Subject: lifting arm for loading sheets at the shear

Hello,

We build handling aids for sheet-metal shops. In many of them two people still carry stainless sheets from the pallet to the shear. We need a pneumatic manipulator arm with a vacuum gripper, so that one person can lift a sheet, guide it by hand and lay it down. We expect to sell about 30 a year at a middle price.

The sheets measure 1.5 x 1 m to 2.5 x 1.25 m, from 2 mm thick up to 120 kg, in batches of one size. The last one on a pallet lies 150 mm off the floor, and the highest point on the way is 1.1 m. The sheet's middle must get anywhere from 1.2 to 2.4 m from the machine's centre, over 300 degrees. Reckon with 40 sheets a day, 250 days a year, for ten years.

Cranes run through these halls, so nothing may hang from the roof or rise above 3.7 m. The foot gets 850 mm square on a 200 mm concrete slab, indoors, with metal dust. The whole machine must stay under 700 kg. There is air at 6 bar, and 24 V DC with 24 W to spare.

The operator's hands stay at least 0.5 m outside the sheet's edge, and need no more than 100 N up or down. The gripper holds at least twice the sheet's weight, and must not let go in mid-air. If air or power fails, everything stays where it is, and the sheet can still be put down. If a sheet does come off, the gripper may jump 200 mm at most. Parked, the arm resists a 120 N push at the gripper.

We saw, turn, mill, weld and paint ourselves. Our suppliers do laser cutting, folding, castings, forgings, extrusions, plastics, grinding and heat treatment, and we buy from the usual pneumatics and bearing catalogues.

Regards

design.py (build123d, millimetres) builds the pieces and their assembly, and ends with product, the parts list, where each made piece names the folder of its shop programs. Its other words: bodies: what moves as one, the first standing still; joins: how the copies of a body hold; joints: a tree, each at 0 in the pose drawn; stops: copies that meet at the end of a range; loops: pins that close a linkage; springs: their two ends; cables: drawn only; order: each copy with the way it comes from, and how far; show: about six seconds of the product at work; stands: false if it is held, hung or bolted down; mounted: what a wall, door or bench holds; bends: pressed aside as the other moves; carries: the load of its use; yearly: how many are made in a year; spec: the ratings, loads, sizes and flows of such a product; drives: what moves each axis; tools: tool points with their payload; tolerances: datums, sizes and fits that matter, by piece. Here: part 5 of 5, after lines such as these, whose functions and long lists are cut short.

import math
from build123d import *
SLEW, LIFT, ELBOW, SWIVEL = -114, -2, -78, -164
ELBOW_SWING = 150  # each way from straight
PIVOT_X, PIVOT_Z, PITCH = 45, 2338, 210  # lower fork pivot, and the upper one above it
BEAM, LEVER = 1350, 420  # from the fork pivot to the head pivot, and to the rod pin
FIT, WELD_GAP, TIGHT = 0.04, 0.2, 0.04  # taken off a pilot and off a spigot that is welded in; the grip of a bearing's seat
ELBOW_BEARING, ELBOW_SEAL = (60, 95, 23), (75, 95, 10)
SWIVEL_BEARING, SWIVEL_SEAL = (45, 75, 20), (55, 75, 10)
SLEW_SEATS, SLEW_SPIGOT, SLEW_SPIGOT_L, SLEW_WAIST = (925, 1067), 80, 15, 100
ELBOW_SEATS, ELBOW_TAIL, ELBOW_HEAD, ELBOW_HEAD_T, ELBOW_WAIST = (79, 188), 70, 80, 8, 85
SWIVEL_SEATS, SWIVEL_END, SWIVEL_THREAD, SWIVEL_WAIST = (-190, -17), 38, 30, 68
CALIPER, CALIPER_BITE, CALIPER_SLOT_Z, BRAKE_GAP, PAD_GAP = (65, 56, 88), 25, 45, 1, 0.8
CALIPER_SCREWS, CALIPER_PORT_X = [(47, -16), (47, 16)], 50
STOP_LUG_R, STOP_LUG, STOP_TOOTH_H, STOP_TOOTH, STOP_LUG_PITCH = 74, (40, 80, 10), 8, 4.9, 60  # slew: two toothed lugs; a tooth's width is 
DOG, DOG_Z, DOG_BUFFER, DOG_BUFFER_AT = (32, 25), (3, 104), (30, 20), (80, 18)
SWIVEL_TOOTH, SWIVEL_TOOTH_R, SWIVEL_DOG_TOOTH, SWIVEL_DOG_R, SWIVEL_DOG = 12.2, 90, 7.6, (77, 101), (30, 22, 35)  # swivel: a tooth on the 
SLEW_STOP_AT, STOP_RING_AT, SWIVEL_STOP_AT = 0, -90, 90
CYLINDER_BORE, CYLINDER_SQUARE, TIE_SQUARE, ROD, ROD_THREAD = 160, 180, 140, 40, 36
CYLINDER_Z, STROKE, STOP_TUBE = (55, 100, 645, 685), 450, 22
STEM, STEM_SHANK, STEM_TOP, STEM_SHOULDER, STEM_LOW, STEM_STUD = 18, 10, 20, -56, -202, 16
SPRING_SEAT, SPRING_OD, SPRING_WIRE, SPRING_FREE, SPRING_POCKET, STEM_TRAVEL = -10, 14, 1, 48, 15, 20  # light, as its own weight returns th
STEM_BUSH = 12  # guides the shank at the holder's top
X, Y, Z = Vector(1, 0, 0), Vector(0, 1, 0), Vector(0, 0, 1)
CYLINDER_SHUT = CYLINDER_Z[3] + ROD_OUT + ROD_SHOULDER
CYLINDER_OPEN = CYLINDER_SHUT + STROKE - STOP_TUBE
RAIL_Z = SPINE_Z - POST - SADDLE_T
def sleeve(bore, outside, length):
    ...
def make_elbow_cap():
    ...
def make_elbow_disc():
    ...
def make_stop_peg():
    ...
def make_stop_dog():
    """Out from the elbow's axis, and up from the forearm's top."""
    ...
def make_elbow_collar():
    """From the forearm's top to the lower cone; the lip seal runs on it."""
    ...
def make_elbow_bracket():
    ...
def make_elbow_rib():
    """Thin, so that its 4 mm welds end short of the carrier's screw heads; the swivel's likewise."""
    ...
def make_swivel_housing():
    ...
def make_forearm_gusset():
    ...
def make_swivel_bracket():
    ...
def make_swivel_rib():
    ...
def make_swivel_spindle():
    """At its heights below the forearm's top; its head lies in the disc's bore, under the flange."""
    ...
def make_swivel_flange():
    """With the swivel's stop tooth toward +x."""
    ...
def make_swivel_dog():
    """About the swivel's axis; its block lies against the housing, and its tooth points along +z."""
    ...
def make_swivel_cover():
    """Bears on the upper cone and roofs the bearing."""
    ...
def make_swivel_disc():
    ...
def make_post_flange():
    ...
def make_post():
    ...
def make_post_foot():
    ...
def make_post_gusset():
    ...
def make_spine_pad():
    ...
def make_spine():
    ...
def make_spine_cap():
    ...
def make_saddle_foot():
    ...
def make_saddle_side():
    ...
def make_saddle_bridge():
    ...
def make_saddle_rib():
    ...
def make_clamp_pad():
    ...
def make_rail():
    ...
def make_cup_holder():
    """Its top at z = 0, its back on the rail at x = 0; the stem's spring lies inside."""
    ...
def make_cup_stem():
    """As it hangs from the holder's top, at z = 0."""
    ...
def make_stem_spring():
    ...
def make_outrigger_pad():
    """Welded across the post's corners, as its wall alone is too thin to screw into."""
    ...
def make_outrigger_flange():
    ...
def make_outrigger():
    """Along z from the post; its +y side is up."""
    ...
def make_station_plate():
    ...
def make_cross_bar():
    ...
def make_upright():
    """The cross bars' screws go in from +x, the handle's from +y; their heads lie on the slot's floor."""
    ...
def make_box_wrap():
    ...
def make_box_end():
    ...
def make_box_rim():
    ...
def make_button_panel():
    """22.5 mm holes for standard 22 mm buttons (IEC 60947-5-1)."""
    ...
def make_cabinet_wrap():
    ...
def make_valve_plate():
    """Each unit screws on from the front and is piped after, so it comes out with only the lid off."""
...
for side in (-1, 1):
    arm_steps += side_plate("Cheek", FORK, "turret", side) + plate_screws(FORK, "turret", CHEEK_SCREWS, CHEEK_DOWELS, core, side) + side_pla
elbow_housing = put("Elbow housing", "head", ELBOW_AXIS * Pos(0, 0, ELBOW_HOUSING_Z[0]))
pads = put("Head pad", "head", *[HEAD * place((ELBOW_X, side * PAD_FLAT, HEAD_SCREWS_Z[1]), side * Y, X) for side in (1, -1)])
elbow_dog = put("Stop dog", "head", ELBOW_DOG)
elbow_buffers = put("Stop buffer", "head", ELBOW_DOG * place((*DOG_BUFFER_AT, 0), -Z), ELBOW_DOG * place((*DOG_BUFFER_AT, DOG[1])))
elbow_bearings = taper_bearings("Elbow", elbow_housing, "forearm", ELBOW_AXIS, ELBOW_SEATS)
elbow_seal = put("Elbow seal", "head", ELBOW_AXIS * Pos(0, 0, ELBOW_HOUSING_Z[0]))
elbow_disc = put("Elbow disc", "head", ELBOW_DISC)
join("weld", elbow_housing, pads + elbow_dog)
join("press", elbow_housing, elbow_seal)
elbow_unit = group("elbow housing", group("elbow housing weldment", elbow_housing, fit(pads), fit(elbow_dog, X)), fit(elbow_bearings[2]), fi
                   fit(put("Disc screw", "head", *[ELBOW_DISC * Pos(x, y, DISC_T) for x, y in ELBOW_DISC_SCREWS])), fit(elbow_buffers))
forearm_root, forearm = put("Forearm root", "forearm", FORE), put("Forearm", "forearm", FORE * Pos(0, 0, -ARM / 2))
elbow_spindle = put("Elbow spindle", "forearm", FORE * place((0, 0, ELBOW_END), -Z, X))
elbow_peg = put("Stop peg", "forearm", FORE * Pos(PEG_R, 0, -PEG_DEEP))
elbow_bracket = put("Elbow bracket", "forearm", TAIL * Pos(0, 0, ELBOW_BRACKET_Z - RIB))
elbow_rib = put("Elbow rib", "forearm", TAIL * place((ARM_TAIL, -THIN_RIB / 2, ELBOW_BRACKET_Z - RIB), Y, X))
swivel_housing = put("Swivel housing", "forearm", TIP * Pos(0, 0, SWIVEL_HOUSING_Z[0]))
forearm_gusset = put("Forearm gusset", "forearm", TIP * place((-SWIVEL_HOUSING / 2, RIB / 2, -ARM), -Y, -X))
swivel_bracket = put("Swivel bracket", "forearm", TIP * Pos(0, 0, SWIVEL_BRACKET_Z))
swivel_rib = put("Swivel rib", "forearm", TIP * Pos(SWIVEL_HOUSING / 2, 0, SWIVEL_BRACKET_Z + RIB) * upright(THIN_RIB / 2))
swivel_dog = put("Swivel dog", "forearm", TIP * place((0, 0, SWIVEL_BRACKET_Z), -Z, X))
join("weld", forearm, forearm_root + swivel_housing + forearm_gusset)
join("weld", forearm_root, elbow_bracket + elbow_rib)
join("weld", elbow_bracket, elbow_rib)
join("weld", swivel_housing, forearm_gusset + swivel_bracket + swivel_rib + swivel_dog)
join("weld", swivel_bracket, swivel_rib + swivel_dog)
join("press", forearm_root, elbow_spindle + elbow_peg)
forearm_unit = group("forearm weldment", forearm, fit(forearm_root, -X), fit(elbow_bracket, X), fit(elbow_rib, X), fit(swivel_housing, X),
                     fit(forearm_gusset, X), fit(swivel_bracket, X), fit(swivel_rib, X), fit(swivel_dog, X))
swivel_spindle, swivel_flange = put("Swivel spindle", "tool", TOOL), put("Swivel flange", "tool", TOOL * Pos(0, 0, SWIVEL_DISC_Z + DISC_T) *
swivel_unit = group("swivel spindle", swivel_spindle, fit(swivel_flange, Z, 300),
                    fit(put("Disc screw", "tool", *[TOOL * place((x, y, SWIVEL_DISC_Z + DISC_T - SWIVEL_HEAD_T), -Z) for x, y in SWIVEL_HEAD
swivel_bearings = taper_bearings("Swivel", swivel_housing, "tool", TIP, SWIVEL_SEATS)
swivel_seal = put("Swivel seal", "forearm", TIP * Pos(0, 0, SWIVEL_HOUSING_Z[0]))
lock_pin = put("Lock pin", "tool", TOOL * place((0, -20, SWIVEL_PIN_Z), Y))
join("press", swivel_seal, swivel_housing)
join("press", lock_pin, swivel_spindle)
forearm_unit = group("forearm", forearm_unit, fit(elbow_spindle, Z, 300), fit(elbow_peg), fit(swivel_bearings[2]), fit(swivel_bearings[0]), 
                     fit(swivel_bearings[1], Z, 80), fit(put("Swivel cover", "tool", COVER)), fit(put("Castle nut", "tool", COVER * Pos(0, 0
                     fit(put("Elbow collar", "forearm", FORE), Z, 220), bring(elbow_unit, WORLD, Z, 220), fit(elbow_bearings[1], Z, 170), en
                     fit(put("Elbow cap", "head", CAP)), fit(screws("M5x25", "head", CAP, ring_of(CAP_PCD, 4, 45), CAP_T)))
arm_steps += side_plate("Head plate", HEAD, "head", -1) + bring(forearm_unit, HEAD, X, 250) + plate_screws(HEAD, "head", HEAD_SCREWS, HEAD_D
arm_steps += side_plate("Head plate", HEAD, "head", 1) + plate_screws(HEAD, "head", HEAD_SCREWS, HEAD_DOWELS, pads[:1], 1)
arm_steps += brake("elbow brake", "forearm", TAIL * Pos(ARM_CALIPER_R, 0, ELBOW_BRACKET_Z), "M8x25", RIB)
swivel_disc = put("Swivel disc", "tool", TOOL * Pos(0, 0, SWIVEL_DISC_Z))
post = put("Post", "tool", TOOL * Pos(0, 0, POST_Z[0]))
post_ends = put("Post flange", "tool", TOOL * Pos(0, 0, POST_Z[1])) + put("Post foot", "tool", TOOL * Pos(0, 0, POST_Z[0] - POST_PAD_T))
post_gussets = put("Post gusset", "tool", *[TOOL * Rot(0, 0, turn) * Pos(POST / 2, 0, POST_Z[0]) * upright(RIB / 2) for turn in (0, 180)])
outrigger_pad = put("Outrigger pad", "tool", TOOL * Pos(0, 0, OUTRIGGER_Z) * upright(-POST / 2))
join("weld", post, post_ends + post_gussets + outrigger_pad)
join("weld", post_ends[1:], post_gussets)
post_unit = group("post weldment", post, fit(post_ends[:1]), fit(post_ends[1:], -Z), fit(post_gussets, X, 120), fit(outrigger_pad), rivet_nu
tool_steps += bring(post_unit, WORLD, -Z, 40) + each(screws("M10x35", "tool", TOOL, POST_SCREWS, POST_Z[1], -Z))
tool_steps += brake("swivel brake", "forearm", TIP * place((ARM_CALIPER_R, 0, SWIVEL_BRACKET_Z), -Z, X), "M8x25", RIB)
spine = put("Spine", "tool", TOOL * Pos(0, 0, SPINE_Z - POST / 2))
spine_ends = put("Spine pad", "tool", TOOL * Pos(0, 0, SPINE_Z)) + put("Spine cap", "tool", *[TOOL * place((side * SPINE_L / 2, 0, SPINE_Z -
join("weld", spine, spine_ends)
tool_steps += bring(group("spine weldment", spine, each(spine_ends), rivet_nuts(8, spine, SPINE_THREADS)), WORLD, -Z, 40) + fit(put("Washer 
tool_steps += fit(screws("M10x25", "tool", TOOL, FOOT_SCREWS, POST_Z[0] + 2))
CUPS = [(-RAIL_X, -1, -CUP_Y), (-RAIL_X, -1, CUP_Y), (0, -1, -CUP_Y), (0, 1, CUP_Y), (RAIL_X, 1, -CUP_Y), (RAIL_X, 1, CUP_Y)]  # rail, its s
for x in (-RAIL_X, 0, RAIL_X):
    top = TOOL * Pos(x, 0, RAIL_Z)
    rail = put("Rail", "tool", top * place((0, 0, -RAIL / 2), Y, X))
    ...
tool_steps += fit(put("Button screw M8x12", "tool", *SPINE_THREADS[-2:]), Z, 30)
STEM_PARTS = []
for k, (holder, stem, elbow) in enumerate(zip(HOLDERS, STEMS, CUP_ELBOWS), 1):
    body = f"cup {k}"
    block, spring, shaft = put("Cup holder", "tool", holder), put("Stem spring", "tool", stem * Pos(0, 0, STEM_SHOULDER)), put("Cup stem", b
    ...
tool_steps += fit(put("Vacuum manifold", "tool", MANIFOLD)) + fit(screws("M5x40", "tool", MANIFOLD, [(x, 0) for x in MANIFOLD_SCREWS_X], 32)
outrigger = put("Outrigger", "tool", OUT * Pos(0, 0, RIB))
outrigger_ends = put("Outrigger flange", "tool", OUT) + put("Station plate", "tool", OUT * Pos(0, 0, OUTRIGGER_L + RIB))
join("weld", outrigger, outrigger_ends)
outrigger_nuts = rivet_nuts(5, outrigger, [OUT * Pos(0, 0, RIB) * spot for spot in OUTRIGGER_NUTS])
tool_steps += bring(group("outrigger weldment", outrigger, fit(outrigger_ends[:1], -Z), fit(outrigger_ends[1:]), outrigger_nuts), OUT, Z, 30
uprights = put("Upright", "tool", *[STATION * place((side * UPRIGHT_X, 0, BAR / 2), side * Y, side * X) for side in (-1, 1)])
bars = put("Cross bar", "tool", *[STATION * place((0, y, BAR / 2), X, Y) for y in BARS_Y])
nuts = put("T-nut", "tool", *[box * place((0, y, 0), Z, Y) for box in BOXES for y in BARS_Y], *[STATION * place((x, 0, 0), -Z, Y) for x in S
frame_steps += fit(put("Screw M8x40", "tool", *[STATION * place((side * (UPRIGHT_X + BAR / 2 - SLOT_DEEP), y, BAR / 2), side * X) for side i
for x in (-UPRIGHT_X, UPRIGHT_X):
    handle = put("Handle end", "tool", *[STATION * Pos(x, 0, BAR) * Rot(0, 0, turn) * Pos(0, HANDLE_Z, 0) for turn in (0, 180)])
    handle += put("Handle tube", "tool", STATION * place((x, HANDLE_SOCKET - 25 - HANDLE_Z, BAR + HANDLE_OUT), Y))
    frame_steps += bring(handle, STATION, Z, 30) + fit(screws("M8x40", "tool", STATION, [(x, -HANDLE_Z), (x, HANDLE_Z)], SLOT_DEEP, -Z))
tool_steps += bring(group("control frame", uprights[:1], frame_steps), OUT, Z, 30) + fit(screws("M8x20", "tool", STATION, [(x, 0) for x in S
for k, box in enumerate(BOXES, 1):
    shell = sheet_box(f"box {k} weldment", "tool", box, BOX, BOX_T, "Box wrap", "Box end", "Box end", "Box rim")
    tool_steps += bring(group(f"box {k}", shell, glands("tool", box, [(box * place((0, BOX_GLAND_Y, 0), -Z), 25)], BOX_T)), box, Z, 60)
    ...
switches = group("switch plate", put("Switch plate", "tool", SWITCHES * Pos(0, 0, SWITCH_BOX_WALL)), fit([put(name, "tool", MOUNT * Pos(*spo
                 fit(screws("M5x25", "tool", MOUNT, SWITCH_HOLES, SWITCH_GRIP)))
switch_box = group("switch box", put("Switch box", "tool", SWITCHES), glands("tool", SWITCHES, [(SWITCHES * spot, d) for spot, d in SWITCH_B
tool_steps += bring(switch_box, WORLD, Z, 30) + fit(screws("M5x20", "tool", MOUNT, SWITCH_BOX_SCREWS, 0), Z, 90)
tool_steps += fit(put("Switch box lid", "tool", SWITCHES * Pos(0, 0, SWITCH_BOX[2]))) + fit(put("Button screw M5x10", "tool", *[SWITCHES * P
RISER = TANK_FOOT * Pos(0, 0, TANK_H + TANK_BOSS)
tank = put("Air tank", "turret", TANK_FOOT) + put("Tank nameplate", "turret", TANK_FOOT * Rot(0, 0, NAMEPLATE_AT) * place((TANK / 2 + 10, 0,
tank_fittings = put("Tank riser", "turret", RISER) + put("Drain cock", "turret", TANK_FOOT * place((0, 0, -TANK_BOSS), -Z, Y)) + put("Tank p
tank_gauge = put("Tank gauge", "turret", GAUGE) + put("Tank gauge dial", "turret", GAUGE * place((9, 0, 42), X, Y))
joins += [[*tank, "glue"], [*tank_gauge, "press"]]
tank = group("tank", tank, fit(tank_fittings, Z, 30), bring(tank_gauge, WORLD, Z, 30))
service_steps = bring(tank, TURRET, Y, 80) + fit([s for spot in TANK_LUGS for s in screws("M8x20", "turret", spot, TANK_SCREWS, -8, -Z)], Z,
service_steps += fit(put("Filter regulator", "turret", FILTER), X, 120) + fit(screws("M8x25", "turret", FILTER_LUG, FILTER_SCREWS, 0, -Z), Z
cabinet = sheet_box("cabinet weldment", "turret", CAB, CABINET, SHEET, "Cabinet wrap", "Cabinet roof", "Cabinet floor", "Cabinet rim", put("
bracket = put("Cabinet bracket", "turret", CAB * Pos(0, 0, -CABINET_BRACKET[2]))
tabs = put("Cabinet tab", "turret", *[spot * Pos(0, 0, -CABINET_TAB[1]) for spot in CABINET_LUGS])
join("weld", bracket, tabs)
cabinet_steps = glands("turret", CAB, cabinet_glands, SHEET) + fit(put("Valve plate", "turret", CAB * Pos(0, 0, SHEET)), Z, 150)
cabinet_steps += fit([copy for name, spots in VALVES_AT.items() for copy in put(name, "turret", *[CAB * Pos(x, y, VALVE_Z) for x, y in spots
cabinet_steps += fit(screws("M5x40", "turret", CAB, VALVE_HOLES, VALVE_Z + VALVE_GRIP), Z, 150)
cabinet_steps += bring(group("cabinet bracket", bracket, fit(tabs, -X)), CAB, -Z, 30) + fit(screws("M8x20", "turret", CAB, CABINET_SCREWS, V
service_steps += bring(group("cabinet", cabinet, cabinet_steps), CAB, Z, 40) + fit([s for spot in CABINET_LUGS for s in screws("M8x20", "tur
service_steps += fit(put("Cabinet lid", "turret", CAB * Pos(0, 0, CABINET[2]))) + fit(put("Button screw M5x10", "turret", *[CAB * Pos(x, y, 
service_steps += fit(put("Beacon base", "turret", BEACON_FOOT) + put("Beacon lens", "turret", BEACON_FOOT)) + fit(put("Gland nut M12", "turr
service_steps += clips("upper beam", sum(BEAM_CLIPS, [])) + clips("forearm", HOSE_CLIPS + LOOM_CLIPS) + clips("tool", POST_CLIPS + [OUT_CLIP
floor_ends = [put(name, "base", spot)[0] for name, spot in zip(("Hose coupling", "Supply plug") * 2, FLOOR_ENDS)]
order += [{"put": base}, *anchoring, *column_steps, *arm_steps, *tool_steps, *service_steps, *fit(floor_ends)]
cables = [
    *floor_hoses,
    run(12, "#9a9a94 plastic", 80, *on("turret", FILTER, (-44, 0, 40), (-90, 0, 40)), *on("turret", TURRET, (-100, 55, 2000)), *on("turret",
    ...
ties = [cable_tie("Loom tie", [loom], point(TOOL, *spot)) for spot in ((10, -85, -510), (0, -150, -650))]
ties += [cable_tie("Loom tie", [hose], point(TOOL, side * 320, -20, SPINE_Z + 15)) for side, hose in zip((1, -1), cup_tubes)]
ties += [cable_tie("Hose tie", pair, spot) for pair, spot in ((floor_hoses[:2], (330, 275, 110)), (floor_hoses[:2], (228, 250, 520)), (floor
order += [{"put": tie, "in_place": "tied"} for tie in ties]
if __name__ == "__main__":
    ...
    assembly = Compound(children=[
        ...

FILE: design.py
        *copies("Elbow collar", make_elbow_collar()),  # Elbow collar
        *copies("Elbow bearing cup", make_bearing_cup(ELBOW_BEARING)),  # Elbow bearing cup
        *copies("Elbow bearing cone", make_bearing_cone(ELBOW_BEARING)),  # Elbow bearing cone
        *copies("Elbow seal", make_lip_seal(ELBOW_SEAL)),  # Elbow seal
        *copies("Elbow disc", make_elbow_disc()),  # Elbow disc
        *copies("Stop peg", make_stop_peg()),  # Stop peg
        *copies("Elbow bracket", make_elbow_bracket()),  # Elbow bracket
        *copies("Elbow rib", make_elbow_rib()),  # Elbow rib
        *copies("Stop dog", make_stop_dog()),  # Stop dog
        *copies("Stop buffer", make_buffer(*DOG_BUFFER, 8)),  # Stop buffer
        *copies("Swivel housing", make_swivel_housing()),  # Swivel housing
        *copies("Forearm gusset", make_forearm_gusset()),  # Forearm gusset
        *copies("Swivel bracket", make_swivel_bracket()),  # Swivel bracket
        *copies("Swivel rib", make_swivel_rib()),  # Swivel rib
        *copies("Swivel dog", make_swivel_dog()),  # Swivel dog
        *copies("Elbow cap", make_elbow_cap()),  # Elbow cap
        *copies("Screw M5x25", make_cap_screw(5, 25)),  # Screw M5x25
        *copies("Swivel spindle", make_swivel_spindle()),  # Swivel spindle
        *copies("Swivel flange", make_swivel_flange()),  # Swivel flange
        *copies("Swivel bearing cup", make_bearing_cup(SWIVEL_BEARING)),  # Swivel bearing cup
        *copies("Swivel bearing cone", make_bearing_cone(SWIVEL_BEARING)),  # Swivel bearing cone
        *copies("Swivel seal", make_lip_seal(SWIVEL_SEAL)),  # Swivel seal
        *copies("Lock pin", make_dowel(6, 40)),  # Lock pin
        *copies("Swivel disc", make_swivel_disc()),  # Swivel disc
        *copies("Swivel cover", make_swivel_cover()),  # Swivel cover
        *copies("Castle nut", make_castle_nut()),  # Castle nut
        *copies("Post", make_post()),  # Post
        *copies("Post flange", make_post_flange()),  # Post flange
        *copies("Post foot", make_post_foot()),  # Post foot
        *copies("Post gusset", make_post_gusset()),  # Post gusset
        *copies("Outrigger pad", make_outrigger_pad()),  # Outrigger pad
        *copies("Screw M10x35", make_cap_screw(10, 35)),  # Screw M10x35
        *copies("Spine", make_spine()),  # Spine
        *copies("Spine pad", make_spine_pad()),  # Spine pad
        *copies("Spine cap", make_spine_cap()),  # Spine cap
        *copies("Rivet nut M8", make_rivet_nut(8)),  # Rivet nut M8
        *copies("Rail", make_rail()),  # Rail
        *copies("T-nut", make_t_nut()),  # T-nut
        *copies("Rail cap", make_rail_cap()),  # Rail cap
        *copies("Saddle foot", make_saddle_foot()),  # Saddle foot
        *copies("Saddle side", make_saddle_side()),  # Saddle side
        *copies("Saddle bridge", make_saddle_bridge()),  # Saddle bridge
        *copies("Saddle rib", make_saddle_rib()),  # Saddle rib
        *copies("Clamp pad", make_clamp_pad()),  # Clamp pad
        *copies("Clamp knob", make_star_knob()),  # Clamp knob
        *copies("Screw M8x16", make_cap_screw(8, 16)),  # Screw M8x16
        *copies("Corner bracket", make_corner_bracket()),  # Corner bracket
        *copies("Button screw M8x12", make_button_screw(8, 12)),  # Button screw M8x12
        *copies("Button screw M8x16", make_button_screw(8, 16)),  # Button screw M8x16
        *copies("Cup holder", make_cup_holder()),  # Cup holder
        *copies("Stem bush", sleeve(STEM_SHANK + FIT, STEM_BUSH + TIGHT / 2, -SPRING_SEAT)),  # Stem bush
        *copies("Stem spring", make_stem_spring()),  # Stem spring
        *copies("Cup stem", make_cup_stem()),  # Cup stem
        *copies("Stem nut", make_nut(10, 16, 8.4, 3)),  # Stem nut
        *copies("Flex joint", make_flex_joint()),  # Flex joint
        *copies("Suction cup", make_cup_plate()),  # Suction cup
        *copies("Cup lip", make_cup_lip()),  # Cup lip
        *copies("Cup elbow", make_cup_elbow()),  # Cup elbow
        *copies("Vacuum manifold", make_vacuum_manifold()),  # Vacuum manifold
        *copies("Screw M5x40", make_cap_screw(5, 40)),  # Screw M5x40
        *copies("Branch tee", make_branch_tee()),  # Branch tee
        *copies("Outrigger", make_outrigger()),  # Outrigger
        *copies("Outrigger flange", make_outrigger_flange()),  # Outrigger flange
        *copies("Station plate", make_station_plate()),  # Station plate
        *copies("Screw M8x20", make_cap_screw(8, 20)),  # Screw M8x20
        *copies("Upright", make_upright()),  # Upright
        *copies("Cross bar", make_cross_bar()),  # Cross bar
        *copies("Handle end", make_handle_end()),  # Handle end
        *copies("Handle tube", make_handle_tube()),  # Handle tube
        *copies("Box wrap", make_box_wrap()),  # Box wrap
        *copies("Box end", make_box_end()),  # Box end
        *copies("Box rim", make_box_rim()),  # Box rim
        *copies("Gland M25", make_gland(25)),  # Gland M25
        *copies("Gland nut M25", make_nut(25, 30, 5)),  # Gland nut M25
        *copies("Button bezel", make_button_bezel(BUTTON_HEAD[1])),  # Button bezel
        *copies("Red button", make_button_head(*BUTTON_HEAD)),  # Red button
        *copies("Green button", make_button_head(*BUTTON_HEAD)),  # Green button
        *copies("Emergency bezel", make_button_bezel(EMERGENCY_HEAD[1])),  # Emergency bezel
        *copies("Emergency button", make_button_head(*EMERGENCY_HEAD)),  # Emergency button
        *copies("Button guard", make_guard()),  # Button guard
        *copies("Release button", make_release_button()),  # Release button
        *copies("Guard cover", make_guard_cover()),  # Guard cover
        *copies("Button contact", make_contact_block()),  # Button contact
        *copies("Stop contact", make_contact_block()),  # Stop contact
        *copies("Emergency contacts", make_contact_block()),  # Emergency contacts
        *copies("Panel gauge", make_panel_gauge()),  # Panel gauge
        *copies("Panel gauge dial", make_dial(48)),  # Panel gauge dial
        *copies("Gauge ring", sleeve(50, 62, 6)),  # Gauge ring
        *copies("Button panel", make_button_panel()),  # Button panel
        *copies("Button screw M5x10", make_button_screw(5, 10)),  # Button screw M5x10
        *copies("Vacuum switch", make_unit("Vacuum switch")),  # Vacuum switch
        *copies("Terminal strip", make_unit("Terminal strip")),  # Terminal strip
        *copies("Switch plate", make_switch_plate()),  # Switch plate
        *copies("Gland M16", make_gland(16)),  # Gland M16
        *copies("Gland nut M16", make_nut(16, 21, 5)),  # Gland nut M16
        *copies("Switch box", make_switch_box()),  # Switch box
        *copies("Screw M5x20", make_cap_screw(5, 20)),  # Screw M5x20
        *copies("Switch box lid", make_switch_box_lid()),  # Switch box lid
        *copies("Air tank", make_tank()),  # Air tank
        *copies("Tank nameplate", make_nameplate()),  # Tank nameplate
        *copies("Tank riser", make_tank_riser()),  # Tank riser
        *copies("Drain cock", make_drain_cock()),  # Drain cock
        *copies("Tank plug", make_tank_plug()),  # Tank plug
        *copies("Tank gauge", make_tank_gauge()),  # Tank gauge
        *copies("Tank gauge dial", make_dial(57)),  # Tank gauge dial
        *copies("Filter regulator", make_filter_regulator()),  # Filter regulator
        *copies("Cabinet wrap", make_cabinet_wrap()),  # Cabinet wrap
        *copies("Cabinet roof", make_cabinet_roof()),  # Cabinet roof
        *copies("Cabinet floor", make_cabinet_floor()),  # Cabinet floor
        *copies("Cabinet rim", make_cabinet_rim()),  # Cabinet rim
        *copies("Cabinet lip", make_cabinet_lip()),  # Cabinet lip
        *copies("Gland M12", make_gland(12)),  # Gland M12
        *copies("Gland nut M12", make_nut(12, 17, 5)),  # Gland nut M12
        *copies("Gland M20", make_gland(20)),  # Gland M20
        *copies("Gland nut M20", make_nut(20, 25, 5)),  # Gland nut M20
        *copies("Valve plate", make_valve_plate()),  # Valve plate
        *copies("Air manifold", make_unit("Air manifold")),  # Air manifold
        *copies("Relay valve", make_unit("Relay valve")),  # Relay valve
        *copies("Balance regulator", make_unit("Balance regulator")),  # Balance regulator
        *copies("Selector valve", make_unit("Selector valve")),  # Selector valve
        *copies("Ramp reservoir", make_unit("Ramp reservoir")),  # Ramp reservoir
        *copies("Run valve", make_unit("Run valve")),  # Run valve
        *copies("Brake manifold", make_unit("Brake manifold")),  # Brake manifold
        *copies("Supply switch", make_unit("Supply switch")),  # Supply switch
        *copies("Ejector", make_unit("Ejector")),  # Ejector
        *copies("Terminal block", make_unit("Terminal block")),  # Terminal block
        *copies("Logic relay", make_unit("Logic relay")),  # Logic relay
        *copies("Battery unit", make_unit("Battery unit")),  # Battery unit
        *copies("Cabinet lid", make_cabinet_lid()),  # Cabinet lid
        *copies("Beacon base", make_beacon_base()),  # Beacon base
        *copies("Beacon lens", make_beacon_lens()),  # Beacon lens
        *copies("Hose clip", make_hose_clip()),  # Hose clip
        *copies("Loom tie", make_cable_tie(*TIES["Loom tie"])),  # Loom tie
        *copies("Hose tie", make_cable_tie(*TIES["Hose tie"])),  # Hose tie
        *copies("Hose coupling", make_floor_end()),  # Hose coupling
        *copies("Supply plug", make_floor_end()),  # Supply plug
    ])

LIFT_RANGE = [lift_at(length) - LIFT for length in (CYLINDER_SHUT, CYLINDER_OPEN)]  # the cylinder's cushioned ends are the stops
SLEW_MEET = SLEW_STOP_AT - STOP_RING_AT - SLEW
SLEW_RANGE = [SLEW_MEET + STOP_TOOTH - 360, SLEW_MEET - STOP_TOOTH]
ELBOW_RANGE = [-ELBOW_SWING - ELBOW, ELBOW_SWING - ELBOW]
SWIVEL_DEAD = (SWIVEL_TOOTH + SWIVEL_DOG_TOOTH) / 2
SWIVEL_RANGE = [SWIVEL_DEAD - SWIVEL_STOP_AT - SWIVEL - 360, -SWIVEL_DEAD - SWIVEL_STOP_AT - SWIVEL]
ROD_RANGE = [CYLINDER_SHUT - CYLINDER_L, CYLINDER_OPEN - CYLINDER_L]
SUPPLY_MPA, PAYLOAD = 0.6, 120
THRUST = SUPPLY_MPA * math.pi * CYLINDER_BORE**2 / 4
PIN_AXIS, UP = way(TURRET, -Y), [0, 0, 1]


def hinge(name, fixed, moves, frame, axis, **more):
    return {"name": name, "type": "hinge", "on": fixed, "moves": moves, "at": point(frame, 0, 0, 0), "axis": axis, **more}


def slide(name, fixed, moves, frame, direction, travel, **more):
    return {"name": name, "type": "slide", "on": fixed, "moves": moves, "at": point(frame, 0, 0, 0), "axis": way(frame, direction), "range": travel, **more}


product = {
    "name": "Column-mounted pneumatic vacuum sheet manipulator arm, 120 kg",
    "yearly": 30,
    "pieces": pieces,
    "bodies": {body: [name for name, (b, _) in COPIES.items() if b == body] for body, _ in COPIES.values()},
    "joins": joins,

    "joints": [
        hinge("slew", "base", "turret", Pos(0, 0, SLEW_SEATS[1]), UP, range=SLEW_RANGE, holds_by="hand"),
        hinge("lift", "turret", "lower beam", LOWER, PIN_AXIS, range=LIFT_RANGE),
        hinge("upper pivot", "turret", "upper beam", UPPER, PIN_AXIS),
        hinge("link pivot", "lower beam", "links", LINK, PIN_AXIS),
        hinge("head pivot", "lower beam", "head", HEAD, PIN_AXIS),
        hinge("cylinder foot", "turret", "cylinder", BARREL, PIN_AXIS),
        slide("piston", "cylinder", "rod", BARREL * Pos(0, 0, CYLINDER_Z[3]), Z, ROD_RANGE),
        hinge("elbow", "head", "forearm", FORE * Pos(0, 0, ELBOW_SEATS[0]), UP, range=ELBOW_RANGE, holds_by="hand"),  # folded right in, the operator steers the tool past the column
        hinge("swivel", "forearm", "tool", TOOL * Pos(0, 0, SWIVEL_SEATS[0]), UP, range=SWIVEL_RANGE, holds_by="hand"),
        # The brakes are drawn lifted by air. As the moving pad bears, the caliper floats and brings its own pad to the disc; a friction ring on the post bears its weight.
        *[slide(name + " float", body, name + " caliper", frame * Pos(CALIPER_SCREWS[0][0], 0, CALIPER_SLOT_Z), Z, [-BRAKE_GAP, PAD_GAP], holds_by=unit[:2]) for name, (body, frame, unit) in BRAKES.items()],
        *[slide(name, name + " caliper", name, frame * Pos(BRAKE_PISTON_X, 0, BRAKE_PISTON_TOP), -Z, [0, BRAKE_GAP + PAD_GAP], holds_by="load", after={name + " float": PAD_GAP}) for name, (_, frame, _) in BRAKES.items()],
        *[slide(body, "tool", body, stem, Z, [0, STEM_TRAVEL]) for body, stem, *_ in STEM_PARTS],
    ],
    "loops": [
        {"between": ["upper beam", "head"], "at": point(HEAD, 0, 0, PITCH), "axis": PIN_AXIS},
        {"between": ["upper beam", "links"], "at": point(LINK, 0, 0, PITCH), "axis": PIN_AXIS},
        {"between": ["rod", "links"], "at": point(LINK, 0, 0, 0), "axis": PIN_AXIS},
    ],
    "stops": [
        *[{"joint": "slew", "at": at, "between": slew_lugs[::-1]} for at in SLEW_RANGE],
        *[{"joint": "elbow", "at": at, "between": elbow_peg + [buffer]} for at, buffer in zip(ELBOW_RANGE, elbow_buffers)],
        *[{"joint": "swivel", "at": at, "between": swivel_flange + swivel_dog} for at in SWIVEL_RANGE],
        *[{"joint": joint, "at": at, "between": pair} for (name, (_, _, (_, caliper, pad))), disc in zip(BRAKES.items(), slew_disc + elbow_disc + swivel_disc)
          for joint, at, pair in ((name + " float", -BRAKE_GAP, [pad, disc]), (name + " float", PAD_GAP, [caliper, disc]), (name, 0, [pad, caliper]), (name, BRAKE_GAP + PAD_GAP, [pad, disc]))],
        *[{"joint": body, "at": at, "between": [moving, block]} for body, _, block, _, shaft, washer in STEM_PARTS for at, moving in ((0, washer), (STEM_TRAVEL, shaft))],
    ],
    "bends": [[buffer, beam] for buffer, beam in zip(buffers, ("Lower beam-1", "Upper beam-1"))],
    "springs": [{"copy": spring, "from": ["tool", point(stem, 0, 0, SPRING_SEAT)], "to": [body, point(stem, 0, 0, STEM_SHOULDER)]} for body, stem, _, spring, _, _ in STEM_PARTS],
    # The cylinder on its lever, with the beams level; the rating keeps a tenth in hand. Its seals take 100 N, which is 31 N at the handles.
    "drives": [{"joint": "lift", "by": barrel + piston_rod, "rated": round(0.9 * THRUST * LEVER / 1000), "peak": round(THRUST * LEVER / 1000), "speed": 15}],
    "tools": [{"on": "Rail-2", "at": point(TOOL, 0, 0, RAIL_Z + STEM_LOW - FLEX_H - CUP_T - CUP_LIP), "payload_kg": PAYLOAD}],  # the middle of the six lips
    "carries": [{"on": [f"Suction cup-{k + 1}" for k in range(len(CUPS))], "newtons": round(PAYLOAD * 9.81)}],
    "cables": cables,
    "order": order,
    "show": [
        {"move": {"lift": -10}, "seconds": 1},
        {"move": {"lift": 22}, "seconds": 1.4},
        {"move": {"slew": 80, "elbow": 55, "swivel": -80}, "seconds": 2},
        {"move": {"lift": -10}, "seconds": 1.2},
        {"move": {"slew": 0, "lift": 0, "elbow": 0, "swivel": 0}, "seconds": 1.8},
    ],
    "tolerances": {"together": [["Fork core", "Cheek"], ["Head pad", "Head plate"], ["Top plate", "Fork foot"], ["Slew housing", "Slew disc"], ["Slew disc", "Stop lug"], ["Stop ring", "Stop lug"]]},
    "stands": False,
    "mounted": base_plate + anchors,
    "spec": {"grams": 570000, "volts": 24, "watts": 24, "loads": [{"in": "Air tank-1", "bar": 6}, {"in": "Cylinder barrel-1", "bar": 6}],
             "flows": [{"of": "air", "bar": 6, "in": point(RISER, -25, -12.5, RISER_IN), "out": point(RISER, 0, -28, RISER_OUT), "bore": 6},
                       {"of": "air", "bar": 6, "in": point(LINE_FITTING, 0, 0, 18), "out": point(BARREL, 0, 0, CYLINDER_Z[1] - 10), "bore": 10}]},
}
